People in flats and small houses want dust, hair and crumbs kept off their floors between thorough cleans, without pushing a machine. They need a round, battery-powered robot vacuum cleaner that roams by itself, passes under sofas and beds, and returns to its charging station. It should also wipe hard floors in the same pass with a washable cloth.

It works indoors on dry hard floors and short-pile rugs. It meets furniture legs, skirting boards, door sills and stairs every day. Suction should not fade quickly as dirt collects. The owner empties the dirt without tools, and can change the battery with a screwdriver.

The charging station is settled. It has two sprung contacts, one above the other on the centre line, and sends a level 38 kHz infrared homing beam. A separate adapter plug must also work.

| Need | Target or limit |
|---|---|
| Volume | 50,000 a year |
| Height | at most 100 mm |
| Plan size, soft sweeping parts excluded | within a 370 mm circle |
| Mass | at most 3 kg |
| Running time | 60 minutes |
| Charging time | at most 6 hours |
| Travel speed | at least 0.2 m/s |
| Square-edged sill to cross | 8 mm |
| Dirt carried | 0.1 kg, and at least 0.2 litres |
| Sweeping reach into corners | at least 15 mm beyond the body |
| Push on furniture before it reacts | at most 10 N, from ahead or either front corner |
| Stairs | stops at the edge from full speed |
| Station contacts | 31 and 40.5 mm above the floor, 15 V |
| Adapter plug | 5.5 x 2.1 mm, 15 V |

**Design reasoning**

**What the brief turns into**

I allow 2.6 kg, or 25.5 N. With an estimated 3 to 5 N on a front caster, each drive wheel carries about 11 N. At 0.25 m/s a collision brings ½ × 2.6 × 0.25² = 0.08 J. The hardest limits are the height and the sill.

**Fitting suction, bin and battery under 100 mm**

1. *Plain suction mouth with two side brushes.* A 45 mm brush roller in its housing would reach about 50 mm above the floor. The bin and lid need 63.5 mm above that, which makes about 114 mm. A roller ahead of the bin would take the battery's place. I use a 55 x 11 mm mouth, and brushes that sweep dirt toward it. Deep carpet cleaning is given up.

2. *Stack.* The chassis floor is at 10 mm, the bin stands at 25.5 mm and the lid's crown is at 89 mm. The fan lies behind the bin, not under it. The bin well's floor also roofs the air duct, which saves a layer.

3. *Three 18650 cells.* The robot draws 21 W. Two cells hold 7.4 × 2.6 = 19 Wh, too little for an hour; three hold 11.1 × 2.6 = 29 Wh. They lie side by side across the front, under the main board.

**Keeping suction while dirt collects**

4. *One-stage cyclone.* A filter bag or bare filter would catch all the dirt itself and lose flow as it fills. Here air climbs a spiral ramp between two cups, and a fence throws dirt through a slot into the chamber around them. A grille and a pleated filter follow.

5. *Fan.* A 58 mm impeller at 14,000 rpm has a tip speed of 42.5 m/s. I estimate 900 Pa blocked and 3 L/s in use, both to be tested. That gives 0.003 / (0.055 × 0.011) = 5 m/s in the riser: enough for dust, hair, crumbs and fine sand, not heavy grit. Even 900 Pa at 3 L/s is 2.7 W, or 1.8 mN·m; at one-third efficiency the fan needs 5.5 mN·m, and the motor is rated at 7.

**Crossing a sill with 52 mm wheels**

6. *Sprung arms.* Rigid wheels hang in the air when the caster or belly rides on a sill. Each wheel therefore drops 25 mm on a 55 mm arm. The arm is the gearcase itself and swings about the motor's axis, so the motor stays in place and its leads hardly move.

7. *Spring.* It pulls 18 N at 21.4 mm from the pivot: 18 × 21.4 / 54.8 = 7 N at the tyre. This is below the 11 N wheel load, so the arm rests on its upper stop on flat floors.

8. *Gearing.* Three 13:39 stages and one 12:28 give 63:1. From 5,800 rpm at 12 V this leaves 92 rpm, or 0.25 m/s.
   - An 8 mm edge needs 11 N × 18.8 mm = 0.21 N·m per wheel. The drive gives 0.4 N·m at its peak.
   - Rated torque of 0.08 N·m gives 6.2 N of thrust from both wheels. Rug drag at an assumed 0.15 of the weight takes 3.8 N.
   - The wheel load puts about 18 N on the outer axle bush, or 0.9 MPa on 5 x 4 mm.

9. *Skids.* The caster's roller, 9 mm in radius, cannot climb 8 mm by itself. Its fork has a 32° skid that starts at 11.5 mm. With friction of 0.2, 5 N of load needs 5 × tan 43° = 4.7 N of push. The roller climbs the last 3.5 mm, which takes 5 × 7.1 / 5.5 = 6.5 N: slightly more than the rated thrust, but within the peak. The mouth frame has a 20° ramp, and the mop floats upward by 3 mm.

**Feeling furniture from every forward direction**

10. *Floating bumper.* A hinged bumper feels one direction well and the others poorly. This one is guided by four posts in fan-shaped slots, so it gives backward and sideways and centres itself under two leaf springs. Two microswitches, turned 20° outward, sense it. I estimate that it starts at 2 N and switches at 5 N head on, and at 6 N from the side.

11. *Stairs.* Three infrared sensors look down through the front shelf. The middle one is 32 mm ahead of the caster's axle. Braking at 3 m/s² takes 10 mm, which leaves about 85 ms to react. A switch beside each arm also reports a dropped wheel. None of the sensors looks down at the rear, so the controller lets the robot back off only along the track it has just driven, and by at most half of it, in case a wheel has slipped. Lifting the robot opens the wheel switches, which sets that track to nought. From nought, as after switching on, the robot turns only about a standing wheel until it has driven 230 mm forward: a turn on the spot takes one wheel up to 115 mm back, and half the track must cover that. Only at the station does it back over other floor: it drives up forward until the bumper feels the station, backs off to 20 mm short, turns on the spot and backs on. Its nose is 176 mm ahead of the wheel axles and its contacts are 158 mm behind them, so the wheels go 176 + 20 - 158 = 38 mm further, over floor that the side sensors have seen to 115 mm ahead of the axles.

**Reaching corners**

12. *Brushes.* Their axes are 123 mm from the centre and they sweep a 64 mm radius, so they reach 187 mm, about 21 mm past the body. Each bought gearmotor gives 0.03 N·m, or 0.47 N at the tips.

**Making 50,000 a year**

- Shells, frames and bin parts: injection moulded, with 0.6 to 1° of draft on most walls and over 3° where mould halves shut on each other.
- Chassis, top shell, lid and bumper: PC-ABS, for toughness. The last three are painted.
- Gearcases, carriers, bin well and fan cover: PBT-GF30, for stiffness at bearings and motors.
- Bin: clear PC, so that the owner sees the dirt.
- Gears and caster fork: acetal. Roller and fan wheel: PA6. Tyres and buffer strips: TPE.
- Axles, caster stem and contact pins: cold headed. Bumper leaves: stamped stainless strip.
- Gaskets, felt and mop pad: die cut.
- Bought: motors, cells, switches, filter, bushes, magnets, plugs and screws.

**Leads**

Leads to the rear run under the bin well, outside the air duct. Wheel leads have slack. The bumper's and top shell's leads lie in loops, so each is plugged in before its shell closes. Plugs that could do harm in each other's socket differ in series or number of ways.

**Assembly**

1. Fit caster, drop sensors, bumper leaves and switches, power switch, jack and contacts to the chassis.
2. Build each gearcase with motor, gears, axle and wheel. Close it into its carrier, hook on the spring, and screw the module in.
3. Fit the brush motors. Lay the rear leads, then screw in the bin well with its fan.
4. Fit the main board and plug in the leads.
5. Put in the bin. Fit lid, catch, touch keys and rear receiver to the top shell, and screw it on from below.
6. Fit strips, front lens and receiver to the bumper. Lower it into its slots and close them with the two retainers.
7. Fit mouth, battery, door, brushes and mop from below.

For service, the lid opens 100° and the bin lifts out by its handle. The battery door has two screws.

**Check against the brief**

- Volume: the processes suit 50,000 a year.
- Height: met, 89 mm now and 96 mm with the taller bin.
- Plan size: met, about 335 mm over buffer strip and rear contacts.
- Mass: not shown yet. The 2.6 kg is an allowance; the pieces' masses have to be added up, with the taller bin and the battery bay's walls.
- Running time: 29 / 21 = 1.4 hours if new cells are run flat; with the early return that speed calls for, to be measured.
- Charging: 2.6 / 0.74 A = 3.5 hours plus the final taper; to be tested.
- Speed: met at the pack's nominal 11.1 V, with 0.23 m/s; missed on a nearly flat pack, below about 9.6 V. The controller therefore sends the robot home at 10.2 V, with fan and brushes off, which leaves 0.5 A of the 1.9 A. Whether it docks before 9.6 V, and whether the pack gives its hour by 10.2 V, is to be measured.
- Sill: torque suffices, but grip is in doubt. With both wheels at the edge it takes a friction of 18.8 / 18 = 1.04, more than plain rubber reliably gives. How far the tyres' lugs hook over the edge has to be worked out and tested; if they slip, the wheels must be larger.
- Dirt: 0.2 litres is missed. The chamber holds 0.16 litres to the sill of the throw-off slot and 0.22 to the outer cup's top, but dirt above the sill can fall back. Bin, cups, ramp and lid must grow 7 mm taller, which raises the sill from 22 to 29 mm above the bin's floor: 0.16 × 29 / 22 = 0.21 litres. The lid would then stand 7 mm above the top shell in front of it, so its front edge, hinge arms and swing have to be worked out. Carrying 0.1 kg is to be tested, and so is whether dirt spreads evenly from the slot, as the 0.21 litres assume.
- Corner reach: met, about 21 mm.
- Furniture push: estimated 5 to 6 N; to be tested.
- Stairs: to be tested. This includes backing off, where the robot keeps to floor it has already passed and only the wheel switches guard it besides.
- Station and adapter: met, contacts at 31 and 40.5 mm and a 5.5 x 2.1 jack, both on the charger's 15 V input; receivers sit under both lenses, but homing on the beam is to be tested.
- Wiping: the mop presses by its weight only; to be tested. Its felt pad comes off hook-and-loop tape, and has to be proved in the wash.
- Rugs: 6.2 N of rated thrust against 3.8 N of assumed drag; the drag and the pick-up are to be measured.
- Steady suction as dirt collects: to be tested.
- Emptying and battery change: met. Lid, bin and bin cover open by hand; two screws and a plug free the battery.

**Trade-offs I accept**

- Along a straight wall the brushes stop about 8 mm short of the body's side.
- Microswitches vary, so an end-of-line test must find the few that switch too late.
- The open lid's hinge necks are estimated to yield from 18 N at the lid's edge if the robot is held, which is 18 N × 190 mm = 3.4 N·m. Hanging by that edge, the robot bends them less, with about 25.5 N × 60 mm = 1.5 N·m.
- The robot is not built to be stood on or to fall down stairs. Either could crush the cells and start a fire, so the battery bay must keep such loads off them; the walls this takes, and their mass, have to be worked out and tested.

**Open points**

The model that follows doesn't have these yet:

- Holding up release: shelter for the cells, room for the dirt.

design.py (build123d, millimetres) builds the pieces and their assembly, and ends with product, the parts list, where each made piece names the folder of its shop programs. Its other words: bodies: what moves as one, the first standing still; joins: how the copies of a body hold; joints: a tree, each at 0 in the pose drawn; after: joints that move first; holds_by: the pair that keeps a setting, or hand, or load; lifted: off the floor for this move; flexible: thin and springy; stops: copies that meet at the end of a range; couples: gears, screws, belts and cables; followers: pushed along until they touch; rolls: how it runs on the floor; springs: their two ends; cables: drawn only; order: each copy with the way it comes from, and how far; show: about six seconds of the product at work; comes_out: pulls right out; along: threaded on before the wire is fixed; bends: pressed aside as the other moves; limbs: a latch, tab or flap that bends as part of its piece; yearly: how many are made in a year; spec: the ratings, loads, sizes and flows of such a product; drives: what moves each axis; tools: tool points with their payload. Part 1 of 4:

FILE: design.py
"""Slim round cyclone robot vacuum. It drives toward -y; the origin lies on the floor under the lid's crown."""
from functools import cache
from math import acos, asin, atan2, cos, degrees, hypot, pi, radians, sin, tan

from build123d import *

# Moulding and fastening
WALL = 3.0
DRAFT = 1.0
FINE_DRAFT = 0.6
SHUT_DRAFT = 3.2  # where the mould's halves shut on each other
COVE, SMALL_COVE = 1.2, 0.8  # radii of inside corners, about half the wall
BIG_BOSS, BIG_PILOT, BIG_CLEAR = 6.2, 2.3, 3.2  # ST2.9 thread-forming screws
BOSS, PILOT, CLEAR = 4.6, 1.7, 2.5  # ST2.2 thread-forming screws
M3_CLEAR = 3.2
MOTOR_HOLES = 17  # two M3 holes in each motor's face
PIN = 2.0  # ISO 2338 dowel pins
PIN_TIGHT, PIN_SLIP, PIN_FREE, SHAFT_TIGHT = 1.98, 2.04, 2.2, 1.95
BOARD = 1.6

# Skin: (radius, height) from the middle outward
LID_LINE = [(0, 89), (20, 87), (45, 81), (70, 73.5), (95, 66)]
SHELL_LINE = [(88, 67.2), (114, 61), (134, 55.2), (148, 50.3), (157, 45.3), (160.8, 40), (161.6, 35)]
BUMPER_LINE = [(99, 68.2), (118, 63.7), (138, 57.8), (153, 52.4), (160, 48.1), (163.2, 42.5)]
BUMPER_WAYS = ((1, -0.2), (0.22, -1))  # the line's directions at its ends
BUMPER_Y, BUMPER_TILT, BUMPER_INNER_R = -2, 1.1, 104.5  # its axis stands ahead of the shell's and leans back
RIM_Z = SHELL_LINE[-1][1]
SPLIT_Y, SPLIT_ANGLE, SPLIT_GAP = -65, 17, 6
SURROUND_R, SPLIT_ROUND, EDGE_ROUND = 100.5, 4, 1.2
UNDERDECK_STEP, UNDERDECK_WALL, UNDERDECK_R = 4.6, 2.5, 139  # the shell runs on under the bumper
NUB_WIDTH, NUB_END, NUB_TOP, NUB_LEAN, NUB_BLEND = 17, 167.5, 48, 14, 1.5
FRONT_LENS_D, FRONT_LENS_Y, FRONT_LENS_Z = 18.5, -118.5, 63.2
REAR_LENS_D, REAR_LENS_Y, REAR_LENS_Z = 20.5, 112, 61.3
LENS_HIGH, LENS_SLOPE, LENS_FLANGE, LENS_SCREWS = 9.3, 15, 1.5, 27
LENS_WALL, PRISMS, PRISM_PITCH, PRISM_DEEP = 1.6, 4, 2.6, 1.1
KEY_R, KEY_ANGLES = 133, (-22, -10, 10, 22)

# Lid
LID_R, LID_WALL, LID_GAP = LID_LINE[-1][0], 3, 0.6
LID_FRONT, LAND_Y, NOTCH_R, BRIM_Z, BRIM_UNDERCUT = -88.3, -89.8, 28, 65, 1.8
HUMP_R, HUMP_Y, HUMP_RIDGE, HUMP_END, HUMP_LEAN, HUMP_ROUND, HUMP_BLEND = 51, -2, 87.2, 82, 9, 5, 2
DECK_Z = 61
HINGE_Y, HINGE_Z, HINGE_X, HINGE_R, LID_SWING = -95, 61, 11.5, 2.3, 100
NECK_RS, NECK_WIDE, NECK_STOP, HINGE_CHEEK, HINGE_CHEEK_Z = (7.6, 13.6), 10, 2.5, 5.4, 56
HINGE_PIN, HINGE_PIN_LONG, HINGE_BORE = 2.5, 16, 2.66  # ISO 8734 pins, which slip into the necks by hand
HINGE_CAP_Z, HINGE_CAP_WIDE, HINGE_SCREWS = 53, 17, [(0, HINGE_Y - 5), (0, HINGE_Y + 5)]
NECK_CORES, NECK_CORE_D = range(8, 80, 22), 2.4
NECK_FLARE = 20  # degrees by which the spoke widens toward the neck
NECK_PLAY = 0.3  # beside and ahead of a gooseneck in its slot
CATCH_Y, CATCH_Z, CATCH_HIGH, CATCH_WIDE, CATCH_LONG, CATCH_TRAVEL = 76, 55, 5.6, 7, 12, 2.4
CATCH_TIP, CATCH_POCKET, CATCH_SPRING, CATCH_FLOOR = 0.15, 6, 12, 52
CATCH_RAMP = 35  # degrees from the lid's travel
STRIKER, STRIKER_X, STRIKER_TOP, STRIKER_GRIP = (2.8, 5.8), -1.4, 68, 5
CATCH_SCREWS = [(-11, CATCH_Y), (25, CATCH_Y)]

# Bumper
SKIRT_R, SKIRT_Z, BUMPER_TRAVEL = 163.5, 32, 3.5
SKIRT_END, CORNER_LONG, CORNER_RISE = SPLIT_Y + SKIRT_R * tan(radians(SPLIT_ANGLE)) + 1, 17, 6  # its rounded rear corners
STRIP_HIGH, STRIP_PROUD, FRONT_STRIP, SIDE_STRIP, SIDE_STRIP_ANGLE = 9, 0.9, 141, 107, 52
LIP_R, LIP_Z, LIP_ARC, LIP_WALL, LIP_NOTCHES = 158.5, 24.2, 62, 2, (8.7, 28.5)
LIP_FLANGE_R, SKID_ANGLE, SKID_LONG, SKID_PROUD = 144.5, 17, 28, 1.8
BEVEL_R, BEVEL_SLOPE = 107, 2  # along the bumper's inner edge
GUIDE_D, GUIDE_FAN = 5.2, 45  # the slots open rearward by GUIDE_FAN to each side, so the bumper also gives sideways and swivels
GUIDE_ROWS = [(149.5, 28, BUMPER_TRAVEL, 0.08), (148.5, 58, 3.7, 0.35)]  # radius, angle, reach and play; the inner pair are the stops
FOOT_R, FOOT_ANGLES, FOOT_SIZE = 148, (15, 53), (2.2, 7)
LEAF_T, LEAF_HIGH, LEAF_X, LEAF_Y, LEAF_Z, LEAF_FOOT, LEAF_ROOT, LEAF_ARM = 0.3, 7, 22, -123, 31, 10, 19, 36
LEAF_BEND_R, LEAF_HOLES = 1.6, [(4, 6.5), (11, 6.5)]
BUMP_Z, BUMP_TURN, PADDLE_BACK, PADDLE_LONG, PADDLE_TOUCH = 41, 20, 4, 11, 5.6  # each switch looks outward, and feels its own side

# Chassis, all
CLEARANCE, FLOOR = 10, 3.5
FLOOR_Z = CLEARANCE + FLOOR
BOWL_R, BOWL_ROUND, BOWL_SWEEP = 137.5, 20, 72
NOSE_R, NOSE_ROUND, NOSE_ARC = 141, 4.5, 63.8
SHELF_R, SHELF_Z = 153.5, 29.5
TOWERS, TOWER_Z, TOWER_BORE = [(s * x, y) for x, y in ((66, -58), (132, 36), (88, 102)) for s in (1, -1)], 44, 6.8
# Ribs: (x, y, length, direction); the bulkheads stand on both sides
FLOOR_RIBS = [(-19, -35.5, 110, 0), (-44, -4, 60, 0), (-46, 18, 56, 0), (-51, 42, 46, 0), (-60, 66, 34, 0), (26, -4, 20, 0), (26, 18, 20, 0), (20, 42, 32, 0), (15, 66, 42, 0), (10, 88, 52, 0), (6, 108, 58, 0),
              (-62, 50, 170, 90), (-44, 3, 78, 90), (36, 36, 144, 90), (20, 69, 102, 90), (-22, 132, 30, 90), (-44, 131, 26, 90), (71, 8, 88, 90)]
REAR_BULKHEADS = [(116, 52, 74, 0), (128, 68, 36, 0), (107, 84, 56, 0), (99, 112, 40, 0), (146, 2, 24, 0), (146, 20, 24, 0), (146, 36, 24, 0), (79, 92, 82, 90), (98, 104, 42, 90), (110, 80, 58, 90), (124, 74, 46, 90), (134, 24, 58, 90)]
FRONT_BULKHEADS = [(146, -24, 24, 0), (50, -109.5, 72, 0), (54, -85, 32, 0), (134, -15, 22, 90), (56, -91.5, 36, 90), (46, -122, 25, 90)]
BAY_LONG, BAY_WIDE, BAY_Y, BAY_TOP = 72, 57, -73, 34
DOOR_LONG, DOOR_T, DOOR_SCREW_X = 100, 2.5, 44
BATTERY_PLUG, PLUG_POCKET = (-42.5, -91), (12, 17)  # the pack is unplugged from below, through its door
PANEL_X, PANEL_WIDE, PANEL_Y, PANEL_Z, PANEL_TOP, ROCKER_X, JACK_X = 46, 48, 134, 22, 31.5, 36, 58
CONTACT_Y, CONTACT_LONG, CONTACT_WIDE, CONTACT_FOOT, CONTACT_TOP, CONTACT_ZS = 153, 13, 6, 27, 44, (31, 40.5)
SENSOR_R, SENSOR_ANGLES, SENSOR_Z, SENSOR_SCREWS, SENSOR_CUP = 146.7, (0, 44, -44), 34, 25, (16, 8.6)
SENSOR_DEEP, SENSOR_FLOOR, SENSOR_DIVIDER, SENSOR_PANE = 7, 1.2, 1.6, (5.6, 5.7, 0.8)
MOP_Y, MOP_R, MOP_Z, MOP_PAD, MOP_BEVEL = 46, 134, 2.5, 2.5, (4, 2.3)
MOP_PEGS, MOP_PEG_D, GRIP_D, GRIP_HEAD = [(95, 70), (-95, 70), (28, 98)], 5, 8, (9.6, 3.5)  # the third peg lets it go on one way only
MOP_DROP, MOP_LIFT = 1.5, 3  # it floats, and its weight presses it on the floor

# Wheel modules, all
MODULE_X, PIVOT_Y, PIVOT_Z = 78, -45, 31
WHEEL_R, WHEEL_WIDE, RIM_R, TREAD_LUGS, TYRE_ROOM = 26, 14, 20.5, 18, 2.3
FINE_MODULE, PINION_TEETH, WHEEL_TEETH = 0.5, 13, 39
COARSE_MODULE, LAST_PINION_TEETH, OUTPUT_TEETH = 0.8, 12, 28
SHIFT, BACKLASH = 0.3, 0.16
STAGE = FINE_MODULE * (PINION_TEETH + WHEEL_TEETH) / 2
ARM = 3 * STAGE + COARSE_MODULE * (LAST_PINION_TEETH + OUTPUT_TEETH) / 2
ARM_SLOPE, ARM_SWING = degrees(asin((PIVOT_Z - WHEEL_R) / ARM)), 28
AXLE_AT = (ARM * cos(radians(ARM_SLOPE)), WHEEL_R - PIVOT_Z)
CASE_GAP, CASE_R, CASE_WIDE, CASE_WALL = 2.3, 15, 20, 2.25
GEAR_FACE, PINION_FACE, LAST_FACE, LAST_WHEEL_FACE = 2.5, 3.5, 5.7, 3.2
GEAR_ZS, OUTPUT_Z, MOTOR_PINION_Z = (11.25, 8.25, 2.55), 2.7, 13.6
CASE_SCREWS = [(1.5 * STAGE, 11.8), (1.5 * STAGE, -11.8), (45, 12.2), (45, -12.2)]
AXLE_D, AXLE_HEX, AXLE_SQUARE, BUSH_D, BUSH_LONG, WHEEL_Z = 5, 6, 3.5, 8, 4, 21.1
MOTOR_D, MOTOR_LONG, JOURNAL_D, TRUNNION_D = 24.4, 30.8, 27.6, 8  # 370 size motor
MOTOR_TAP, GEARBOX_TAP, MOTOR_SCREW_LONG = 2, 5, 4  # a 370 can takes no more than 2 mm of screw
CARRIER_WIDE, CARRIER_WALL, CARRIER_ROOM, PLATE_T, EAR_Z = 40.2, 2, 16.3, 3, 20
PLATE_LAND, ROOF_T = 2, 1.15  # the plate under its screws' heads; the carrier's roof under the spring
CARRIER_EARS = [(-23, 4.2), (AXLE_AT[0] + 34.6, 4.2), (AXLE_AT[0], 46.8)]
PLATE_SCREWS = [(-17.4, 15.2), (78.8, 15.1)]
STOP_R, STOP_ANGLE, STOP_D = 32, 14, 7
CRANK_R, CRANK_ANGLE, HOOK_D, ANCHOR_AT, SPRING_Z, SPRING_D = 22.8, 112, 4.6, (33.5, 22.5), 10.2, 7
HOOK_TIP, KEEPER_LONG = SPRING_Z + SPRING_D / 2 + 0.8, 5  # a washer-head screw in each post keeps the spring's hook on
DROP_SWITCH = (19, 20.3)
DROP_DWELL = 17  # degrees of the arm's swing through which a cam on its cover keeps the drop switch closed
SWITCH_SIZE, SWITCH_HOLES, TAG_PITCH = (12.8, 6.5, 5.8), 6.5, 5.08  # D2F size microswitch
COMMON_TAG, OPEN_TAG = -TAG_PITCH, 0  # the common tag lies at the lever's root, the normally open one in the middle
SWITCH_FACE = SWITCH_SIZE[1] - 1.5  # from the holes to the face that carries the lever
LEVER_AT, LEVER_LONG, LEVER_T, LEVER_FREE, LEVER_PRESSED = (-6, -SWITCH_FACE - 0.5), 12.8, 0.3, 19, 0.5  # D2F hinge lever: it switches with its tip 6.8 from the holes
LEVER_SET = 16  # the bumper holds its levers at this angle at rest, and lays them nearly flat at its stop

# Caster, all
CASTER_Y, SOCKET_D, SOCKET_Z, TRAIL, ROLLER_R, ROLLER_WIDE = -121, 31.5, 25, 6, 9, 11
FORK_D, FORK_Z, STEM_D, STEM_BOSS_Z, THRUST_D = 29, 20, 4, 40, 6
FORK_FOOT, FORK_NOSE, FORK_RAMP = 3.5, 11.5, 32  # its front is a skid that starts above the chassis floor and lifts the roller onto a sill

# Side brushes
BRUSH_X, BRUSH_Y, BRUSH_R, TUFTS, TUFT_PHASE = 91, -83, 64, 6, 3
HUB_R, HUB_Z, HUB_HIGH, TUFT_D, TUFT_ROOT, TUFT_Z, TUFT_DROOP = 13, 5, 6.4, 3, 6.5, 9.2, 15  # free, the tips would stand 6 below the floor
STRAND_DS, STRAND_SPREAD = (0.9, 1.2), 1.4
RECESS_D, RECESS_Z, GEARMOTOR_D, GEARMOTOR_LONG, BRUSH_SHAFT, BRUSH_FLAT = 29, 15, 25, 31.5, 4, 3.5

# Air path, all
MOUTH, MOUTH_Y, MOUTH_SCREW_X, MOUTH_LIP_Z, WIPER, WIPER_Y = (55, 11), -18.5, 37, 5.5, (76, 2), -7
MOUTH_RAMP = 20
DUCT_WIDE, DUCT_WALL, DUCT_TOP = 32, 2.5, 20
BIN_SIZE, BIN_ROUND, BIN_Y, BIN_Z, BIN_TOP, BIN_WALL = (141, 100), 26, 12, 25.5, 64, 2.4
WELL_Z, WELL_FLOOR, WELL_WALL, WELL_PLAY = 21, 23.5, 2.4, 1
WELL_SCREWS = [(68, -38), (-68, -38), (68, 62), (-68, 62), (2, 96)]
INLET_RS, INLET_ARC, OUTLET_D = (27, 36), 55, 22
INNER_CUP_R, INNER_CUP_TOP, OUTER_CUP_R, OUTER_CUP_TOP, CUP_WALL = 24, 54, 39, 58, 1.8
THROW_OFF, FENCE_HIGH, FENCE_SWEEP = (262, 298), 7, 35  # the slot through which the ramp's end throws dirt into the chamber, and the fence that turns it there
RAMP_START, RAMP_ARC, RAMP_RISE, RAMP_T, RAMP_WALL_ANGLE, FLAP_T = 318, 342, 22, 1.6, 228, 0.5
FLAP_ARC, FLAP_ROOT, FLAP_TURN, FLAP_PEG, FLAP_PEG_D, FLAP_LIFT = 69, 21, RAMP_WALL_ANGLE + 3, (31.5, 220), 3, 20  # the flap bends across FLAP_TURN
FILTER_D, FILTER_BORE, FILTER_HIGH, FILTER_CAPS, FILTER_GRIP, PLEATS = 39, 26, 33, (3.5, 2), 0.25, 56  # 170 cm2 of paper
GRILLE_TOP, GRILLE_WALL, GRILLE_SLOTS, GRILLE_SLOT, GRILLE_RING = 63, 1.7, 40, 1.6, (10.5, 12)
HOOK_WIDE, HOOK_Z, BARB, COVER_LIP, HOOK_TAIL = 16, 50.5, 0.7, 7, (55, 44)  # a fingertip under each tail lets the cover go
BIN_KEY_X, BIN_KEY, BIN_KEY_Z = -30, (2.4, 3.2), 42  # a rib on its front lets the bin go in one way only
FOAM, SEAL_GAP = 1.5, 1  # thin foam seals are squeezed by a third
MAGNET, MAGNET_X, MAGNET_GAP = (8, 3), 52, 0.2  # two pairs, 9 N each, hold the bin down against the 7 N of its gaskets
HANDLE_X, HANDLE_REACH, HANDLE_BAR, HANDLE_Z = 34, 36, 4.4, 68.6
FAN_X, FAN_Y, EYE_D, IMPELLER_R, BLADES = -40, 102, 27, 29, 11
SHROUD_Z, SHROUD_T, BLADE_HIGH, BACKPLATE_T = 24.8, 1.2, 7.5, 1.5
SCROLL_TOP, SCROLL_WALL, FAN_SEAT, FAN_MOTOR_D, FAN_MOTOR_LONG = 37.5, 2, 1, 28, 14
FAN_SPACER = (7.4, 0.8)  # two bosses set the motor's height, and the seat's squeeze
FAN_SCREWS = [(-13.5, 78.8), (-65.5, 76.5), (-73, 122), (11, 117.4)]
EXHAUST_AT, EXHAUST = (2, 129.5), (23, 17)

# Boards, all
MAIN_SIZE, MAIN_Y, MAIN_Z, MAIN_HOLES = (116, 54), -79, 41, (62, 26)
TOUCH_RS, TOUCH_ARC, TOUCH_Z, TOUCH_SCREWS = (124.2, 142), 62, 43, [(133, -28), (137, 0), (133, 28)]
KEY_PAD_Z, KEY_SPRING_D = 50.5, 9
IR_SIZE, SENSOR_SIZE = (34, 16), (31, 11)
# JST sockets: reference: (series, ways, x, y, turn) on their boards. Leads that would do harm in each other's socket differ in series or ways.
MAIN_SOCKETS = {
    "J1": ("XH", 3, BATTERY_PLUG[0], BATTERY_PLUG[1] - MAIN_Y, 90), "J2": ("XH", 2, 12, 22.5, 0), "J3": ("XA", 2, 0, 23, 0), "J4": ("PH", 3, 43, 23, 0), "J5": ("ZH", 6, 27, 23, 0),
    "J6": ("PH", 6, 54, 9, 90), "J7": ("PH", 2, 54, 21.5, 90), "J8": ("ZH", 2, 54, -3.5, 90), "J9": ("PH", 4, 54, -14, 90), "J10": ("PH", 2, 45, -23, 0),
    "J11": ("PH", 6, -54, 9, 90), "J12": ("PH", 2, -54, 21.5, 90), "J13": ("ZH", 2, -54, -3.5, 90), "J14": ("PH", 4, -54, -14, 90), "J15": ("PH", 2, -45, -23, 0),
    "J16": ("PH", 4, -31, -23, 0), "J17": ("PH", 4, 31, -23, 0)}
BATTERY_SOCKET = "J1"  # on the underside
TOUCH_SOCKETS = {"J1": ("PH", 6, 36, 123.5, -16), "J2": ("PH", 4, 37.6, 131.4, -16)}
SOCKET_SIZES = {"ZH": (1.5, 1.5, 3.5, 5.6), "PH": (2.0, 1.9, 4.5, 8.0), "XH": (2.5, 2.4, 5.75, 9.8), "XA": (2.5, 2.5, 6.4, 9.8)}  # pitch, end walls, depth, height with the plug

UP = (Align.CENTER, Align.CENTER, Align.MIN)
SIDES = (1, -1)


def level(z):
    return Plane.XY.offset(z)


def polar(r, angle, about=(0, 0)):
    return (about[0] + r * cos(radians(angle)), about[1] + r * sin(radians(angle)))


def ahead(r, angle):
    """The point at radius r, turned by angle from straight ahead toward +x."""
    return polar(r, angle - 90)


def lean(high, draft=DRAFT):
    return abs(high) * tan(radians(draft))


def posts(points, d, root, tip, mode=Mode.ADD, draft=FINE_DRAFT):
    """Round drafted bosses or pockets, d across at the tip."""
    radii = (d / 2 + lean(tip - root, draft), d / 2)
    with Locations(*[(x, y, min(root, tip)) for x, y in points]):
        Cone(*(radii if tip > root else radii[::-1]), abs(tip - root), align=UP, mode=mode)


def holes(points, d, z0, z1):
    with Locations(*[(x, y, min(z0, z1)) for x, y in points]):
        Cylinder(d / 2, abs(z1 - z0), align=UP, mode=Mode.SUBTRACT)


def downward(outline, top, bottom, draft=FINE_DRAFT, mode=Mode.ADD):
    """Extrudes an outline from top down to bottom, narrowing by draft."""
    solid = extrude(level(top) * outline, amount=top - bottom, taper=draft, mode=Mode.PRIVATE)
    add(solid.mirror(level(top)), mode=mode)


def tub(outline, top, bottom, rounding, draft=FINE_DRAFT):
    """The same as a solid, with its bottom edges rounded."""
    with BuildPart() as solid:
        downward(outline, top, bottom, draft)
        fillet(solid.edges().group_by(Axis.Z)[0], rounding)
    return solid.part


def turned(*points, arc=360, start=0):
    """A solid of revolution about z, from its section's corners (radius, height)."""
    with BuildPart() as ring:
        with BuildSketch(Plane.XZ.rotated((0, 0, start))):
            Polygon(*points, align=None)
        revolve(axis=Axis.Z, revolution_arc=arc)
    return ring.part


def sector(inner, outer, middle, arc, rounding=0):
    """The outline of a part of a ring."""
    with BuildSketch() as outline:
        with BuildLine():
            ends = [CenterArc((0, 0), r, middle - arc / 2, arc) for r in (inner, outer)]
            Line(ends[0] @ 0, ends[1] @ 0)
            Line(ends[0] @ 1, ends[1] @ 1)
        make_face()
        if rounding:
            fillet(outline.vertices(), rounding)
    return outline.sketch


def inward(line, inset, first, last):
    """A skin line moved inward by inset; first and last are its directions at the ends."""
    ways = [first, *[(b[0] - a[0], b[1] - a[1]) for a, b in zip(line, line[2:])], last]
    return [(r + inset * dz / hypot(dr, dz), z - inset * dr / hypot(dr, dz)) for (r, z), (dr, dz) in zip(line, ways)]


def mirrored(part, plane):
    with BuildPart() as other:
        mirror(part, about=plane)
    return other.part


GUIDES = [ahead(r, s * angle) for r, angle, *_ in GUIDE_ROWS for s in SIDES]
FEET = [Location(ahead(FOOT_R, s * angle), s * angle) for angle in FOOT_ANGLES for s in SIDES]
LEVER_TIP, PRESSED_TIP = (polar(LEVER_T, -90 - angle, polar(LEVER_LONG, -angle, LEVER_AT)) for angle in (LEVER_SET, LEVER_PRESSED))
BUMP_SWITCH = polar(PADDLE_BACK + 0.05 - LEVER_TIP[1], BUMP_TURN + 90, polar(PADDLE_TOUCH - LEVER_TIP[0], BUMP_TURN, GUIDES[0]))
BUMP_SEATS = [Location((s * BUMP_SWITCH[0], BUMP_SWITCH[1]), s * BUMP_TURN) for s in SIDES]
BRUSHES = [(s * BRUSH_X, BRUSH_Y) for s in SIDES]
KEYS = [polar(KEY_R, 90 - angle) for angle in KEY_ANGLES]
TOUCH_HOLES = [polar(r, 90 - angle) for r, angle in TOUCH_SCREWS]
MAIN_SCREWS = [(s * MAIN_HOLES[0] / 2, MAIN_Y + t * MAIN_HOLES[1] / 2) for s in SIDES for t in SIDES]
SENSOR_HOLES = [polar(s * SENSOR_SCREWS / 2, angle, ahead(SENSOR_R, angle)) for angle in SENSOR_ANGLES for s in SIDES]
MODULE_SCREWS = [(s * (MODULE_X + out), PIVOT_Y + along) for s in SIDES for along, out in CARRIER_EARS]
DOOR_SCREWS = [(s * DOOR_SCREW_X, BAY_Y) for s in SIDES]
MOUTH_SCREWS = [(s * MOUTH_SCREW_X, MOUTH_Y) for s in SIDES]
LEAF_SCREWS, LEAF_PEGS = ([(s * (LEAF_X + x), LEAF_Y + y) for s in SIDES] for x, y in LEAF_HOLES[::-1])
BRUSH_MOTOR_SCREWS = [(x + s * MOTOR_HOLES / 2, y) for x, y in BRUSHES for s in SIDES]
FAN_MOTOR_SCREWS = [(FAN_X + s * MOTOR_HOLES / 2, FAN_Y) for s in SIDES]
FRONT_LENS_SCREWS, REAR_LENS_SCREWS = ([(s * LENS_SCREWS / 2, y) for s in SIDES] for y in (FRONT_LENS_Y, REAR_LENS_Y))
DECK_UNDER = DECK_Z - WALL
SHELF_UNDER = SHELF_Z - WALL
BIN_FLOOR, BIN_RIM = BIN_Z + BIN_WALL, BIN_TOP - SEAL_GAP
MAGNETS, WELL_MAGNET_Z = [(s * MAGNET_X, BIN_Y) for s in SIDES], BIN_Z - MAGNET_GAP - MAGNET[1]
FAN_MOTOR_Z = SCROLL_TOP + SCROLL_WALL + FAN_SPACER[1]
LEAF_REACH = (GUIDES[0][0] - LEAF_X - LEAF_ROOT, LEAF_Y - GUIDES[0][1])
LEAF_ANGLE = degrees(atan2(LEAF_REACH[1], LEAF_REACH[0]) - asin((GUIDE_D / 2 + 0.14) / hypot(*LEAF_REACH)))


# ---------------------------------------------------------------- skin

def ahead_of_split(shift, z0, z1, draft):
    """All that lies ahead of the bumper's split line, moved back by shift; it narrows from z0 to z1."""
    back = SPLIT_Y + shift + 200 * tan(radians(SPLIT_ANGLE))
    with BuildPart() as wedge:
        with BuildSketch(level(z0)):
            Polygon((0, SPLIT_Y + shift), (-200, back), (-200, -200), (200, -200), (200, back), align=None)
        extrude(amount=z1 - z0, taper=draft)
    return wedge.part


def bumper_zone(shift, inner_r, rounding, z0, z1):
    """The same, outside the lid's surround."""
    back = SPLIT_Y + shift + 200 * tan(radians(SPLIT_ANGLE))
    with BuildPart() as zone:
        with BuildSketch(level(z0)) as plan:
            Polygon((0, SPLIT_Y + shift), (-200, back), (-200, -200), (200, -200), (200, back), align=None)
            Circle(inner_r, mode=Mode.SUBTRACT)
            fillet(plan.vertices().sort_by_distance((0, 0))[:2], rounding)
        extrude(amount=z1 - z0, taper=DRAFT)
    return zone.part


@cache
def dome(inset):
    """The shell's dome with its nub and the recess for the lid."""
    ways = ((1, -0.23), (0.05, -1))
    line = inward(SHELL_LINE, inset, *ways)
    foot = RIM_Z - bool(inset)
    with BuildPart() as recess:
        with BuildSketch(level(DECK_Z + 8)) as outline:
            Circle(LID_R + LID_GAP + inset + lean(5))
            with Locations((0, LAND_Y - inset - lean(3) - 10)):
                Rectangle(2 * LID_R, 20, mode=Mode.SUBTRACT)
            fillet(outline.vertices().group_by(Axis.Y)[0], 2 + inset)
        extrude(amount=-8 - inset, taper=DRAFT)
    with BuildPart() as scoop:  # a ramp for the finger that lifts the lid
        with Locations((0, REAR_LENS_Y, DECK_Z - 1.8 - 1.05 * inset)):
            Cone(NOTCH_R + 4.5, NOTCH_R - 16, 7.2, align=UP)
        add(recess.part, mode=Mode.INTERSECT)
    with BuildPart() as nub:
        nub_inset = min(inset, WALL) * 2 / WALL
        with BuildSketch(level(foot)):
            with Locations((0, NUB_END - nub_inset - 12)):
                RectangleRounded(NUB_WIDTH - 2 * nub_inset, 24, 5.5 - nub_inset)
        extrude(amount=NUB_TOP - nub_inset - foot, taper=NUB_LEAN)
        fillet(nub.edges().group_by(Axis.Z)[-1], 2.4 - nub_inset)
    with BuildPart() as body:
        with BuildSketch(Plane.XZ):
            with BuildLine():
                Spline(*line[:-1], (line[-1][0], foot), tangents=ways)
                Polyline((line[-1][0], foot), (0, foot), (0, line[0][1]), line[0])
            make_face()
        revolve(axis=Axis.Z)
        add(nub.part)
        if not inset:
            fillet(body.edges(Select.NEW).filter_by(GeomType.BSPLINE).filter_by(lambda edge: edge.center().Z > RIM_Z + 0.1), NUB_BLEND)
        add(recess.part, mode=Mode.SUBTRACT)
        if not inset:
            fillet(body.edges().filter_by_position(Axis.Z, DECK_Z + 4, DECK_Z + 8), EDGE_ROUND / 2)
        add(scoop.part)
    return body.part


@cache
def shell_body(inset=0.0):
    """The top shell as one solid: the dome, stepped down where the bumper covers it."""
    top = DECK_Z + 10
    with BuildPart() as step:
        add(bumper_zone(SPLIT_GAP + inset + lean(15), SURROUND_R - inset - lean(7), SPLIT_ROUND + 1 + inset, top, RIM_Z - 2))
        add(bumper_body(UNDERDECK_STEP + inset * UNDERDECK_WALL / WALL), mode=Mode.SUBTRACT)
    with BuildPart() as body:
        add(dome(inset))
        add(step.part, mode=Mode.SUBTRACT)
        if not inset:
            skin = body.faces().filter_by(GeomType.REVOLUTION).sort_by(SortBy.AREA)[-1]
            fillet(skin.outer_wire().edges().filter_by_position(Axis.Y, -LID_R - 10, -1).filter_by_position(Axis.Z, RIM_Z + 1, DECK_Z + 8), EDGE_ROUND / 2)
    return body.part


def underdeck_trim():
    """What the bumper's posts, skirt and lens and the brush motors take from the underdeck."""
    with BuildPart() as trim:
        add(ahead_of_split(BUMPER_TRAVEL + 0.5, DECK_Z, RIM_Z - 2, DRAFT))
        posts([(0, 0)], 2 * UNDERDECK_R, RIM_Z - 3, DECK_Z + 1, Mode.SUBTRACT, DRAFT)
        posts(BRUSHES, GEARMOTOR_D + 2, DECK_Z + 1, TOWER_Z, draft=DRAFT)
        with BuildSketch(level(DECK_Z + 3)):
            with Locations((0, FRONT_LENS_Y - 8)):
                RectangleRounded(IR_SIZE[0] + 8, 43.6, 3)
        extrude(amount=TOWER_Z - DECK_Z - 3, taper=DRAFT)
    return trim.part


def neck_slots():
    """The room for the lid's goosenecks, under the land and through the deck."""
    roof, floor = HINGE_Z + NECK_STOP, HINGE_CHEEK_Z - 1
    front = HINGE_Y - (HINGE_R + NECK_PLAY) / cos(radians(NECK_FLARE)) + lean(NECK_STOP, NECK_FLARE)
    with BuildPart() as slots:
        for s in SIDES:
            with BuildSketch(Plane.YZ.offset(s * (HINGE_X + NECK_WIDE / 2))):
                Polygon((front, roof), (front - lean(roof - floor, NECK_FLARE), floor), (HINGE_Y + 23, floor), (HINGE_Y + 22.8, roof), align=None)
            extrude(amount=NECK_WIDE / 2 + NECK_PLAY, both=True)
    return slots.part


def contact_notch():
    """The room for the contact holder in the nub."""
    with BuildPart() as notch:
        with BuildSketch(level(RIM_Z - 1)):
            with Locations((0, NUB_END - 2)):
                Rectangle(CONTACT_WIDE + 0.7, 10)
        extrude(amount=CONTACT_TOP + 1.1 - RIM_Z, taper=DRAFT)
    return notch.part


def bin_outline(more):
    with BuildSketch() as outline:
        with Locations((0, BIN_Y)):
            RectangleRounded(BIN_SIZE[0] + 2 * more, BIN_SIZE[1] + 2 * more, BIN_ROUND + more)
    return outline.sketch


def key_outline(more):
    """The bin's key, which starts within its front wall."""
    with BuildSketch() as outline:
        with Locations((BIN_KEY_X, BIN_Y - BIN_SIZE[1] / 2 + 1.5)):
            Rectangle(BIN_KEY[0] + 2 * more, BIN_KEY[1] + more + 1.5, align=(Align.CENTER, Align.MAX))
    return outline.sketch


def make_top_shell():
    with BuildPart() as fittings:
        posts(TOWERS, BIG_BOSS, DECK_Z, TOWER_Z)
        posts(REAR_LENS_SCREWS, BOSS, DECK_Z + 2, REAR_LENS_Z - LENS_HIGH + LENS_FLANGE)
        posts(TOUCH_HOLES, BOSS, DECK_Z, TOUCH_Z + BOARD)
        posts(CATCH_SCREWS, BOSS, DECK_Z, CATCH_FLOOR)
        posts(HINGE_SCREWS, BIG_BOSS, DECK_Z + 3, HINGE_CAP_Z)
        add(turned((SURROUND_R - 1.5, DECK_Z - 0.5), (SURROUND_R + 8, DECK_Z - 0.5), (SURROUND_R + 8, DECK_Z + 4), (SURROUND_R - 1.5, DECK_Z + 4), arc=6, start=-93), mode=Mode.SUBTRACT)
        with BuildSketch(level(DECK_Z + 3)):  # cheeks of the lid's hinge
            with Locations((0, HINGE_Y)), GridLocations(2 * HINGE_X - HINGE_CHEEK - 0.4, 0, 2, 1):
                Rectangle(HINGE_CHEEK, 7)
        extrude(amount=HINGE_CHEEK_Z - DECK_Z - 3, taper=FINE_DRAFT)
        posts(KEYS, KEY_SPRING_D + 1.2, DECK_Z, KEY_PAD_Z)
        posts(KEYS, KEY_SPRING_D - 2.2, KEY_PAD_Z, DECK_Z, Mode.SUBTRACT)
        with BuildSketch(level(DECK_Z + 3)):  # stiffening ribs
            for angle in (90 + s * off for s in SIDES for off in (33, 48, 57, 66)):
                with Locations(Location(polar(127, angle), angle)):
                    Rectangle(62, 2.2)
        extrude(amount=RIM_Z + 2 - DECK_Z - 3, taper=FINE_DRAFT)
        for r, start in ((r, start) for r in (99, 122, 145) for start in (24, 123)):
            add(turned((r - 0.8, RIM_Z + 2.5), (r + 0.8, RIM_Z + 2.5), (r + 1.1, DECK_Z + 3), (r - 1.1, DECK_Z + 3), arc=33, start=start))
        posts([(FAN_X, FAN_Y)], 2 * IMPELLER_R + 25, RIM_Z, FAN_MOTOR_Z + 2, Mode.SUBTRACT)
        add(dome(WALL / 2), mode=Mode.INTERSECT)
    with BuildPart() as keepers:  # they hold the bumper switches down on their pegs
        with BuildSketch(level(DECK_Z)):
            with Locations(*BUMP_SEATS):
                SlotOverall(7, 2.2)
        extrude(amount=BUMP_Z + SWITCH_SIZE[2] + 0.3 - DECK_Z, taper=FINE_DRAFT)
        add(bumper_body(UNDERDECK_STEP + UNDERDECK_WALL / 2), mode=Mode.INTERSECT)
    with BuildPart() as shell:
        add(shell_body())
        add(shell_body(WALL), mode=Mode.SUBTRACT)
        add(underdeck_trim(), mode=Mode.SUBTRACT)
        add([fittings.part, keepers.part])
        posts([(0, REAR_LENS_Y)], REAR_LENS_D + 0.2, DECK_Z + 6, DECK_Z - 8, Mode.SUBTRACT)
        with BuildSketch(level(DECK_UNDER - 1)):  # deck openings
            add(bin_outline(WELL_PLAY))
            with Locations((0, BIN_Y)):
                RectangleRounded(HOOK_WIDE + 6, 2 * HOOK_TAIL[0] + 1.8, 1)
            add(key_outline(WELL_PLAY + 0.2))
            with Locations((-0.3, CATCH_Y + 0.3)):
                RectangleRounded(6.4, 10.4, 1)
        extrude(amount=WALL + 1.01, mode=Mode.SUBTRACT)
        add([neck_slots(), contact_notch()], mode=Mode.SUBTRACT)
        for s in SIDES:  # bearings of the hinge pins
            with BuildSketch(Plane.YZ.offset(s * (HINGE_X - HINGE_CHEEK / 2))):
                with Locations((HINGE_Y, HINGE_Z - 4)):
                    SlotCenterToCenter(8, HINGE_BORE, rotation=90)
            extrude(amount=HINGE_CHEEK / 2 + 1, both=True, mode=Mode.SUBTRACT)
        holes(HINGE_SCREWS, BIG_PILOT, HINGE_CAP_Z, HINGE_CAP_Z + 7)
        holes(TOWERS, BIG_PILOT, TOWER_Z, TOWER_Z + 8)
        holes(REAR_LENS_SCREWS, PILOT, TOWER_Z, REAR_LENS_Z - 2.2)
        holes(TOUCH_HOLES, PILOT, TOUCH_Z, TOUCH_Z + 8.6)
        holes(CATCH_SCREWS, PILOT, CATCH_FLOOR, CATCH_FLOOR + 6.8)
    return shell.part


@cache
def lid_body(inset=0.0):
    """The lid as one solid: a shallow dome, and a level cylinder across it whose ends are the two humps."""
    ways = ((1, 0), (1, -0.3))
    line = inward(LID_LINE, inset, *ways)
    foot, edge = DECK_Z - bool(inset), LID_R - inset
    with BuildPart() as humps:
        with BuildSketch(level(HUMP_RIDGE - HUMP_R)) as section:
            with Locations((0, HUMP_Y)):
                Trapezoid(2 * (HUMP_END - inset + lean(HUMP_R - inset, HUMP_LEAN)), HUMP_R - inset, 90 - HUMP_LEAN, align=(Align.CENTER, Align.MIN))
            fillet(section.vertices().group_by(Axis.Y)[-1], HUMP_ROUND - inset)
        revolve(axis=Axis((0, HUMP_Y, HUMP_RIDGE - HUMP_R), (1, 0, 0)), revolution_arc=180)
        split(bisect_by=level(DECK_Z + 2 - inset))
        posts([(0, 0)], 2 * edge - 2, DECK_Z - 2, HUMP_RIDGE + 5, Mode.INTERSECT)
    with BuildPart() as body:
        with BuildSketch(Plane.XZ) as section:
            with BuildLine():
                brim = (edge - 0.1, line[-1][1] + 0.3 * (line[-1][0] - edge))
                Spline(*line[:-1], brim, tangents=ways)
                rim = [(edge, foot)] if inset else [(edge, BRIM_Z), (edge - BRIM_UNDERCUT, foot)]
                Polyline(brim, *rim, (0, foot), line[0])
            make_face()
            fillet(section.vertices().sort_by_distance(brim)[0], 0.7)
        revolve(axis=Axis.Z)
        add(humps.part)
        if not inset:
            fillet(body.edges(Select.NEW), HUMP_BLEND)
    return body.part


def neck_band(wide):
    """The drafted band in which a gooseneck lies."""
    with BuildPart() as band:
        with BuildSketch(level(HINGE_Z + NECK_RS[0])):
            with Locations((HINGE_X + wide / 2, HINGE_Y)):
                Rectangle(wide, 3 * NECK_RS[1])
        extrude(amount=-sum(NECK_RS) - 1, taper=FINE_DRAFT)
    return band.part


def neck_hollow():
    """A row of pins cores a gooseneck out from the side."""
    middle = sum(NECK_RS) / 2
    with BuildPart() as hollow:
        with BuildSketch(Plane((HINGE_X + NECK_WIDE, HINGE_Y, HINGE_Z), (0, 1, 0), (1, 0, 0))):
            with Locations(*[polar(middle + 0.3, -angle) for angle in NECK_CORES]):
                Circle(NECK_CORE_D / 2)
            with Locations(polar(middle - 1.2, -LID_SWING - 3)):
                Circle(2.1)
        extrude(amount=WALL - NECK_WIDE, taper=DRAFT)
    return hollow.part


def gooseneck():
    """A hinge arm that reaches under the land in front of the lid."""
    inner, outer = NECK_RS
    start = degrees(acos((LID_FRONT - HINGE_Y) / inner))
    spoke = lambda along, across: polar(across, 90 - LID_SWING, polar(along, -LID_SWING))
    with BuildPart() as neck:
        with BuildSketch(Plane((HINGE_X, HINGE_Y, HINGE_Z), (0, 1, 0), (1, 0, 0))) as section:
            with BuildLine():
                outside = CenterArc((0, 0), outer, 0, -LID_SWING - NECK_FLARE)
                inside = CenterArc((0, 0), inner, start, -start - LID_SWING + degrees(asin(NECK_STOP / inner)))
                knuckle = CenterArc((0, 0), HINGE_R, 90 - LID_SWING, 180)
                Polyline(outside @ 0, (outer + lean(6.6), 6.6), (LID_FRONT - HINGE_Y, 5), inside @ 0)
                Polyline(inside @ 1, spoke(1.8, NECK_STOP), knuckle @ 0)
                Line(knuckle @ 1, outside @ 1)
            make_face()
            fillet(section.vertices().sort_by_distance(inside @ 1)[0], 1.15)
            Circle(HINGE_BORE / 2, mode=Mode.SUBTRACT)
        extrude(amount=NECK_WIDE)
        add(neck_band(NECK_WIDE), mode=Mode.INTERSECT)
        add(neck_hollow(), mode=Mode.SUBTRACT)
    return neck.part


def make_lid():
    with BuildPart() as hollow:
        add(lid_body(LID_WALL))
        with BuildSketch(level(DECK_Z + 12)):  # the striker's socket
            with Locations((STRIKER_X, CATCH_Y)):
                Rectangle(STRIKER[0] + 3.2, STRIKER[1] + 3.2)
        extrude(amount=STRIKER_TOP - STRIKER_GRIP - DECK_Z - 12, taper=FINE_DRAFT, mode=Mode.SUBTRACT)
        with BuildSketch(level(STRIKER_TOP - STRIKER_GRIP)):
            with Locations((STRIKER_X, CATCH_Y)):
                Rectangle(STRIKER[0] + 0.14, STRIKER[1] + 0.14)
        extrude(amount=STRIKER_GRIP, taper=FINE_DRAFT)
    with BuildPart() as lid:
        add(lid_body())
        with BuildSketch(level(DECK_Z - 1)):  # the rim stops short of the notch
            with Locations((0, REAR_LENS_Y)):
                Circle(NOTCH_R + 5)
        extrude(amount=3.5, mode=Mode.SUBTRACT)
        add(hollow.part, mode=Mode.SUBTRACT)
        with BuildSketch(level(DECK_Z - 1)):
            with Locations((0, LID_FRONT - 10)):
                Rectangle(2 * LID_R, 20)
            with Locations((0, REAR_LENS_Y)):
                Circle(NOTCH_R)
        extrude(amount=12, mode=Mode.SUBTRACT)
        with Locations((0, HINGE_Y, HINGE_Z)):
            Cylinder(NECK_RS[0], LID_R, rotation=(0, 90, 0), mode=Mode.SUBTRACT)
        add([gooseneck(), mirrored(gooseneck(), Plane.YZ)])
    return lid.part


def make_striker():
    """A blade with a double ramp, which the catch rides over. It lies flat, with y up."""
    front, back = STRIKER_X + STRIKER[0] / 2, STRIKER_X - STRIKER[0] / 2
    foot, root = CATCH_FLOOR + 0.3, CATCH_Z + 0.35
    nose = front + lean(root - foot - 0.7, CATCH_RAMP)
    with BuildPart() as striker:
        with BuildSketch():
            Polygon((back, foot), (nose - lean(0.7, CATCH_RAMP), foot), (nose, foot + 0.7), (front, root), (front, STRIKER_TOP - 0.5), (front - 0.5, STRIKER_TOP),
                    (back + 0.5, STRIKER_TOP), (back, STRIKER_TOP - 0.5), align=None)
        extrude(amount=STRIKER[1] / 2, both=True)
    return striker.part


def make_hinge_cap():
    """Its tongue closes the bearings of the lid's pins, and rises between their tails to keep them in the necks."""
    bearing = HINGE_Z - HINGE_BORE / 2 - HINGE_CAP_Z
    with BuildPart() as cap:
        with BuildSketch():
            RectangleRounded(2 * HINGE_X - 0.8, HINGE_CAP_WIDE, 2)
        extrude(amount=-WALL)
        with BuildSketch():
            Rectangle(2 * HINGE_X - 0.8, HINGE_BORE - 0.08)
        extrude(amount=bearing, taper=FINE_DRAFT)
        with BuildSketch(level(bearing)):
            Rectangle(2 * (HINGE_X + NECK_WIDE - HINGE_PIN_LONG) - 0.4, HINGE_BORE - 0.08 - 2 * lean(bearing, FINE_DRAFT))
        extrude(amount=2, taper=FINE_DRAFT)
        holes([(x, y - HINGE_Y) for x, y in HINGE_SCREWS], BIG_CLEAR, -WALL, 0)
    return cap.part


def on_bumper_axis(upright):
    return Pos(0, BUMPER_Y) * upright.rotate(Axis.Z, 90).rotate(Axis((0, -SKIRT_R, SKIRT_Z), (1, 0, 0)), -BUMPER_TILT)


@cache
def bumper_body(inset=0.0):
    """The bumper's skin as a whole ring."""
    line = inward(BUMPER_LINE, inset, *BUMPER_WAYS)
    foot = SKIRT_Z - 3
    with BuildPart() as upright:
        with BuildSketch(Plane.XZ):
            with BuildLine():
                Spline(*line, tangents=BUMPER_WAYS)
                Polyline(line[-1], (SKIRT_R + 0.1 - inset, foot), (0, foot), (0, line[0][1]), line[0])
            make_face()
        revolve(axis=Axis.Z)
    with BuildPart() as body:
        add(on_bumper_axis(upright.part))
        split(bisect_by=level(SKIRT_Z - bool(inset)))
    return body.part

def strip_window(chord, angle, more=0.0):
    """The room of one strip in the skirt, open at the bottom."""
    high = STRIP_HIGH + more + 2
    with BuildPart() as window:
        with BuildSketch(Plane(origin=(0, BUMPER_Y, 0), x_dir=polar(1, angle), z_dir=ahead(1, angle)).offset(140)) as outline:
            with Locations((0, SKIRT_Z - 2)):
                Trapezoid(chord + 2 * more + 0.6, high, 87, align=(Align.CENTER, Align.MIN))
            fillet(outline.vertices().group_by(Axis.Y)[-1], 2.5 + more)
        extrude(amount=60)
    return window.part


STRIPS = [(FRONT_STRIP, 0), (SIDE_STRIP, SIDE_STRIP_ANGLE), (SIDE_STRIP, -SIDE_STRIP_ANGLE)]


def skirt_corners():
    """What the rounded rear corners take off the skirt."""
    with BuildPart() as corners:
        with BuildSketch(Plane.YZ):
            with BuildLine():
                sweep_up = TangentArc((SKIRT_END - CORNER_LONG, SKIRT_Z), (SKIRT_END, SKIRT_Z + CORNER_RISE), tangent=(1, 0.05))
                Polyline(sweep_up @ 1, (SKIRT_END, SKIRT_Z - 2), (SKIRT_END - CORNER_LONG, SKIRT_Z - 2), sweep_up @ 0)
            make_face()
        extrude(amount=200, both=True)
    return corners.part


def inner_bevel():
    """What the bevel takes off the bumper's inner edge."""
    (r0, z0), (r1, z1) = BUMPER_LINE[:2]
    edge_z, rise = z0 + (z1 - z0) * (BEVEL_R - r0) / (r1 - r0), lean(8, BEVEL_SLOPE)
    return on_bumper_axis(turned((BEVEL_R - 8, edge_z - rise), (BEVEL_R + 8, edge_z + rise), (BEVEL_R + 8, z0 + 3), (BEVEL_R - 8, z0 + 3)))


def make_bumper():
    top = BUMPER_LINE[0][1]
    with BuildPart() as fittings:
        posts(GUIDES, GUIDE_D, top, LIP_Z + LIP_WALL)
        with BuildSketch(level(top)):  # feet that slide on the chassis shelf
            with Locations(*FEET):
                Rectangle(*FOOT_SIZE)
        extrude(amount=SKIRT_Z - top, taper=FINE_DRAFT)
        with BuildSketch(level(top)):  # gussets that take the knocks
            with Locations(*GUIDES):
                Rectangle(2.6, 6.6, align=(Align.CENTER, Align.MAX))
        extrude(amount=SKIRT_Z - top, taper=FINE_DRAFT)
        with BuildSketch(level(top)):
            with Locations(*[(x - s * 3, y) for (x, y), s in zip(GUIDES, 2 * SIDES)]):
                Rectangle(6, 2.2)
        extrude(amount=SKIRT_Z - top, taper=FINE_DRAFT)
        with BuildSketch(level(top)):  # paddles that work the switches, above the leaves
            for guide, s in zip(GUIDES, SIDES):
                with Locations(Location(guide, s * BUMP_TURN)), Locations((s * PADDLE_LONG / 2, PADDLE_BACK + lean(top - BUMP_Z - 1, FINE_DRAFT))):
                    Rectangle(PADDLE_LONG + 1, 2.6, align=(Align.CENTER, Align.MAX))
        extrude(amount=BUMP_Z + 0.5 - top, taper=FINE_DRAFT)
        posts(FRONT_LENS_SCREWS, BOSS, top, FRONT_LENS_Z - LENS_HIGH + LENS_FLANGE)
        add(bumper_body(WALL / 2), mode=Mode.INTERSECT)
        posts(GUIDES, GUIDE_D, SKIRT_Z, LIP_Z + LIP_WALL)
        with BuildSketch(level(SKIRT_Z)):
            with Locations(*FEET):
                Rectangle(*(size - 2 * lean(top - SKIRT_Z, FINE_DRAFT) for size in FOOT_SIZE))
        extrude(amount=SHELF_Z - SKIRT_Z, taper=FINE_DRAFT)
    with BuildPart() as beads:
        for chord, angle in STRIPS:
            add(strip_window(chord, angle, 1.0))
        with Locations((0, BUMPER_Y)):
            add(turned((SKIRT_R - 2.2, SKIRT_Z), (SKIRT_R + 0.6, SKIRT_Z), (SKIRT_R + 0.1, SKIRT_Z + 12), (SKIRT_R - 2.2, SKIRT_Z + 12)), mode=Mode.INTERSECT)
    with BuildPart() as bumper:
        add(bumper_body())
        add(bumper_zone(lean(25), BUMPER_INNER_R - lean(35), SPLIT_ROUND, SKIRT_Z - 2, top + 2), mode=Mode.INTERSECT)
        skin = bumper.faces().filter_by(GeomType.REVOLUTION)[0]
        skirt = bumper.faces().filter_by(GeomType.CONE).sort_by(Axis.Y)[0]
        fillet(ShapeList([*skin.edges(), *skirt.edges()]).filter_by(GeomType.CIRCLE, reverse=True).filter_by_position(Axis.Y, -BUMPER_INNER_R - 1, 0), EDGE_ROUND)
        add(inner_bevel(), mode=Mode.SUBTRACT)
        add(bumper_body(WALL), mode=Mode.SUBTRACT)
        add(beads.part)
        add([strip_window(chord, angle) for chord, angle in STRIPS], mode=Mode.SUBTRACT)
        add(skirt_corners(), mode=Mode.SUBTRACT)
        add(fittings.part)
        posts([(0, FRONT_LENS_Y)], FRONT_LENS_D + 0.2, top + 2, top - 14, Mode.SUBTRACT)
        holes(GUIDES, PILOT, LIP_Z, LIP_Z + 9)
        holes(FRONT_LENS_SCREWS, PILOT, TOWER_Z, FRONT_LENS_Z - 2.2)
    return bumper.part


def strip(chord):
    """A buffer strip: its face fills the window, and its back runs on behind the skirt at both ends."""
    back, inner, top = LIP_R + 0.5, SKIRT_R - WALL - 0.1, SKIRT_Z + STRIP_HIGH
    arc = 2 * degrees(asin((chord / 2 + 3.5) / inner))
    with BuildPart() as piece:
        with BuildSketch(Plane.XZ):
            Polygon((inner - 0.8, SKIRT_Z), (SKIRT_R + STRIP_PROUD, SKIRT_Z), (SKIRT_R + STRIP_PROUD - 0.4, top), (inner - 0.8, top), align=None)
        revolve(axis=Axis.Z)
        with Locations((0, -BUMPER_Y)):
            add(strip_window(chord, 0, -0.1), mode=Mode.INTERSECT)
        add(turned((back, SKIRT_Z), (inner, SKIRT_Z), (inner - 0.35, top - 2.5), (back + 0.1, top - 2.5), arc=arc, start=-90 - arc / 2))
    return piece.part


def make_front_strip():
    return strip(FRONT_STRIP)


def make_side_strip():
    return strip(SIDE_STRIP)


LEDGE_Z = SKIRT_Z - 1.3


def make_right_retainer():
    inner, flange, top = LIP_R - LIP_WALL, LIP_Z + LIP_WALL, SKIRT_Z + STRIP_HIGH - 2
    with BuildPart() as skid:  # a pad on the lip, with ramped ends
        add(turned((LIP_R - 1, LIP_Z), (LIP_R + SKID_PROUD - 0.3, LIP_Z), (LIP_R + SKID_PROUD - 0.1, LEDGE_Z + 0.3), (LIP_R - 1, LEDGE_Z + 0.3), arc=2 * SKID_ANGLE, start=-90))
        with BuildSketch(level(LEDGE_Z + 1)):
            with Locations(Location(ahead(LIP_R, SKID_ANGLE), SKID_ANGLE + 180)):
                Trapezoid(SKID_LONG + 6, 8, 45)
        extrude(amount=LIP_Z - LEDGE_Z - 2, taper=DRAFT, mode=Mode.INTERSECT)
    with BuildPart() as retainer:
        with Locations((0, BUMPER_Y)):
            add(turned((LIP_FLANGE_R, LIP_Z), (LIP_R - 0.5, LIP_Z), (LIP_R, LIP_Z + 0.5), (LIP_R + 0.4, LEDGE_Z), (LIP_R + 1.8, LEDGE_Z), (LIP_R + 1.8, SKIRT_Z), (LIP_R + 0.4, SKIRT_Z),
                       (LIP_R + 0.25, top), (inner + 0.2, top), (inner - 0.1, flange), (LIP_FLANGE_R, flange), arc=LIP_ARC, start=-89.95))
            fillet(retainer.edges().filter_by(GeomType.CIRCLE).filter_by(lambda edge: abs(edge.radius - inner + 0.1) < 0.01), LIP_WALL / 2)
            add(skid.part)
            posts([ahead(LIP_R + 0.9, angle) for angle in LIP_NOTCHES], 3.4, LIP_Z - 1, LEDGE_Z, Mode.SUBTRACT, DRAFT)
        with BuildSketch(level(LIP_Z - 1)):  # the drop sensors look through these
            for angle in SENSOR_ANGLES[:2]:
                with Locations(Location(ahead(SENSOR_R, angle), angle)):
                    RectangleRounded(SENSOR_CUP[0] + 7, SENSOR_CUP[1] + 8, 2)
        extrude(amount=LIP_WALL + 1.5, mode=Mode.SUBTRACT)
        holes(GUIDES[::2], CLEAR, LIP_Z, flange)
    return retainer.part


def make_left_retainer():
    return mirrored(make_right_retainer(), Plane.YZ)


def lens(d):
    """A tinted cup whose face slopes with the dome; two ears lie between its bosses and its receiver board."""
    face = Plane(origin=(0, 0, LENS_HIGH), z_dir=(0, -sin(radians(LENS_SLOPE)), cos(radians(LENS_SLOPE))))
    with BuildPart() as hollow:
        posts([(0, 0)], d - 3.4, 0, LENS_HIGH + 4)
        split(bisect_by=face.offset(-LENS_WALL), keep=Keep.BOTTOM)
        with BuildSketch(Plane.YZ):  # prisms turn the dock's level beam down onto the receiver
            for k in range(PRISMS):
                y = (k - PRISMS / 2) * PRISM_PITCH
                roof = LENS_HIGH - LENS_WALL / cos(radians(LENS_SLOPE)) + y * tan(radians(LENS_SLOPE))
                Polygon((y - 0.5, roof + 0.3), (y + PRISM_PITCH - 0.8, roof - PRISM_DEEP), (y + PRISM_PITCH - 0.3, roof - PRISM_DEEP), (y + PRISM_PITCH + 0.05, roof + 1.2), align=None)
        extrude(amount=d / 2, both=True, mode=Mode.SUBTRACT)
    with BuildPart() as cup:
        posts([(0, 0)], d - 0.1, 0, LENS_HIGH + 4)
        split(bisect_by=face, keep=Keep.BOTTOM)
        chamfer(cup.faces().sort_by(Axis.Z)[-1].edges(), 0.9)
        with BuildSketch():
            SlotCenterToCenter(LENS_SCREWS, 6)
        extrude(amount=LENS_FLANGE)
        add(hollow.part, mode=Mode.SUBTRACT)
        holes([(s * LENS_SCREWS / 2, 0) for s in SIDES], CLEAR, 0, LENS_FLANGE)
    return cup.part


def make_front_lens():
    return lens(FRONT_LENS_D)


def make_rear_lens():
    return lens(REAR_LENS_D)


def make_catch():
    """The lid's slider, along z: a double ramp at the tip, shoulders and a spring pocket at the tail."""
    half = CATCH_HIGH / 2
    with BuildPart() as catch:
        with BuildSketch(Plane.XZ):
            Polygon((-0.35, 0), (half, lean(half + 0.35, CATCH_RAMP)), (half, CATCH_LONG), (-half, CATCH_LONG), (-half, lean(half - 0.8, CATCH_RAMP)), (-0.8, 0), align=None)
        extrude(amount=CATCH_WIDE / 2, both=True)
        with BuildSketch(level(CATCH_LONG)):
            RectangleRounded(CATCH_HIGH + 0.02, CATCH_WIDE + 0.02, SMALL_COVE)
        extrude(amount=-CATCH_LONG, taper=FINE_DRAFT, mode=Mode.INTERSECT)
        with BuildSketch(level(CATCH_LONG - 3)):
            Rectangle(CATCH_HIGH, CATCH_WIDE + 3)
        extrude(amount=3)
        holes([(0, 0)], 3.7, CATCH_LONG - CATCH_POCKET, CATCH_LONG)
    return catch.part


def make_catch_cover():
    start, end, high = -5.5, CATCH_TIP + CATCH_LONG - CATCH_POCKET + CATCH_SPRING, DECK_UNDER - CATCH_FLOOR - 0.05
    wide, (first, last) = CATCH_WIDE + 7.4, (x for x, _ in CATCH_SCREWS)
    with BuildSketch() as room:  # guide, striker's room, and the shoulders' room, which also clears the catch's gate
        for x, long, more in ((end / 2, end + 0.06, 0.5), (-0.75, 9.5, 2.6), (CATCH_TIP + CATCH_LONG - 1.5 + CATCH_TRAVEL / 2, CATCH_TRAVEL + 3.08, 4.8)):
            with Locations((x, 0)):
                Rectangle(long, CATCH_WIDE + more)
        fillet(room.vertices().filter_by(lambda corner: abs(corner.Y) > CATCH_WIDE / 2 + 0.3 or corner.X > end), SMALL_COVE)
    with BuildPart() as cover:
        with BuildSketch(Plane.XZ) as side:
            Polygon((first - 4, -2), (last + 4, -2), (last + 4, 0), (end + 2, 0), (end + 2 - lean(high), high), (start - 2 + lean(high), high), (start - 2, 0), (first - 4, 0), align=None)
            fillet(side.vertices().filter_by(lambda corner: first < corner.X < last), 1)
        extrude(amount=wide, both=True)
        with BuildSketch(level(-2)):
            with Locations(((first + last) / 2, 0)):
                RectangleRounded(last - first + 7, wide, 3)
        extrude(amount=high + 2, taper=FINE_DRAFT, mode=Mode.INTERSECT)
        add(tub(room.sketch, high, 0, SMALL_COVE - 0.2), mode=Mode.SUBTRACT)
        holes([(x, 0) for x, _ in CATCH_SCREWS], CLEAR, -2, 0)
    return cover.part


def coil(outer, wire, length):
    with BuildPart() as spring:
        with BuildSketch():
            Circle(outer / 2)
            Circle(outer / 2 - wire, mode=Mode.SUBTRACT)
        extrude(amount=length)
    return spring.part


CATCH_COIL, KEY_COIL, WHEEL_COIL = (3.4, 0.35), (KEY_SPRING_D, 0.5), (SPRING_D, 0.8)  # outside diameter and wire
KEY_SPRING = KEY_PAD_Z - TOUCH_Z - BOARD


def make_catch_spring():
    return coil(*CATCH_COIL, CATCH_SPRING)


def make_key_spring():
    return coil(*KEY_COIL, KEY_SPRING)


def make_right_bumper_spring():
    """A leaf on edge, with a foot that is screwed down and a kink that presses it on the bumper's post."""
    outer = LEAF_BEND_R + LEAF_T
    with BuildPart() as leaf:
        with BuildSketch(Plane.YZ):
            with BuildLine():
                FilletPolyline((LEAF_FOOT, LEAF_T / 2), (LEAF_T / 2, LEAF_T / 2), (LEAF_T / 2, outer + 1), radius=LEAF_BEND_R + LEAF_T / 2)
            trace(line_width=LEAF_T)
        extrude(amount=LEAF_ROOT - 4)
        with BuildSketch(level(outer + 1)):
            with BuildLine():
                kink = (LEAF_ROOT, LEAF_T / 2)
                FilletPolyline((0, LEAF_T / 2), kink, polar(LEAF_ARM, -LEAF_ANGLE, kink), radius=LEAF_BEND_R + LEAF_T / 2)
            trace(line_width=LEAF_T)
        extrude(amount=LEAF_HIGH)
        holes(LEAF_HOLES, CLEAR, 0, LEAF_T)
    return leaf.part


def make_left_bumper_spring():
    return mirrored(make_right_bumper_spring(), Plane.YZ)
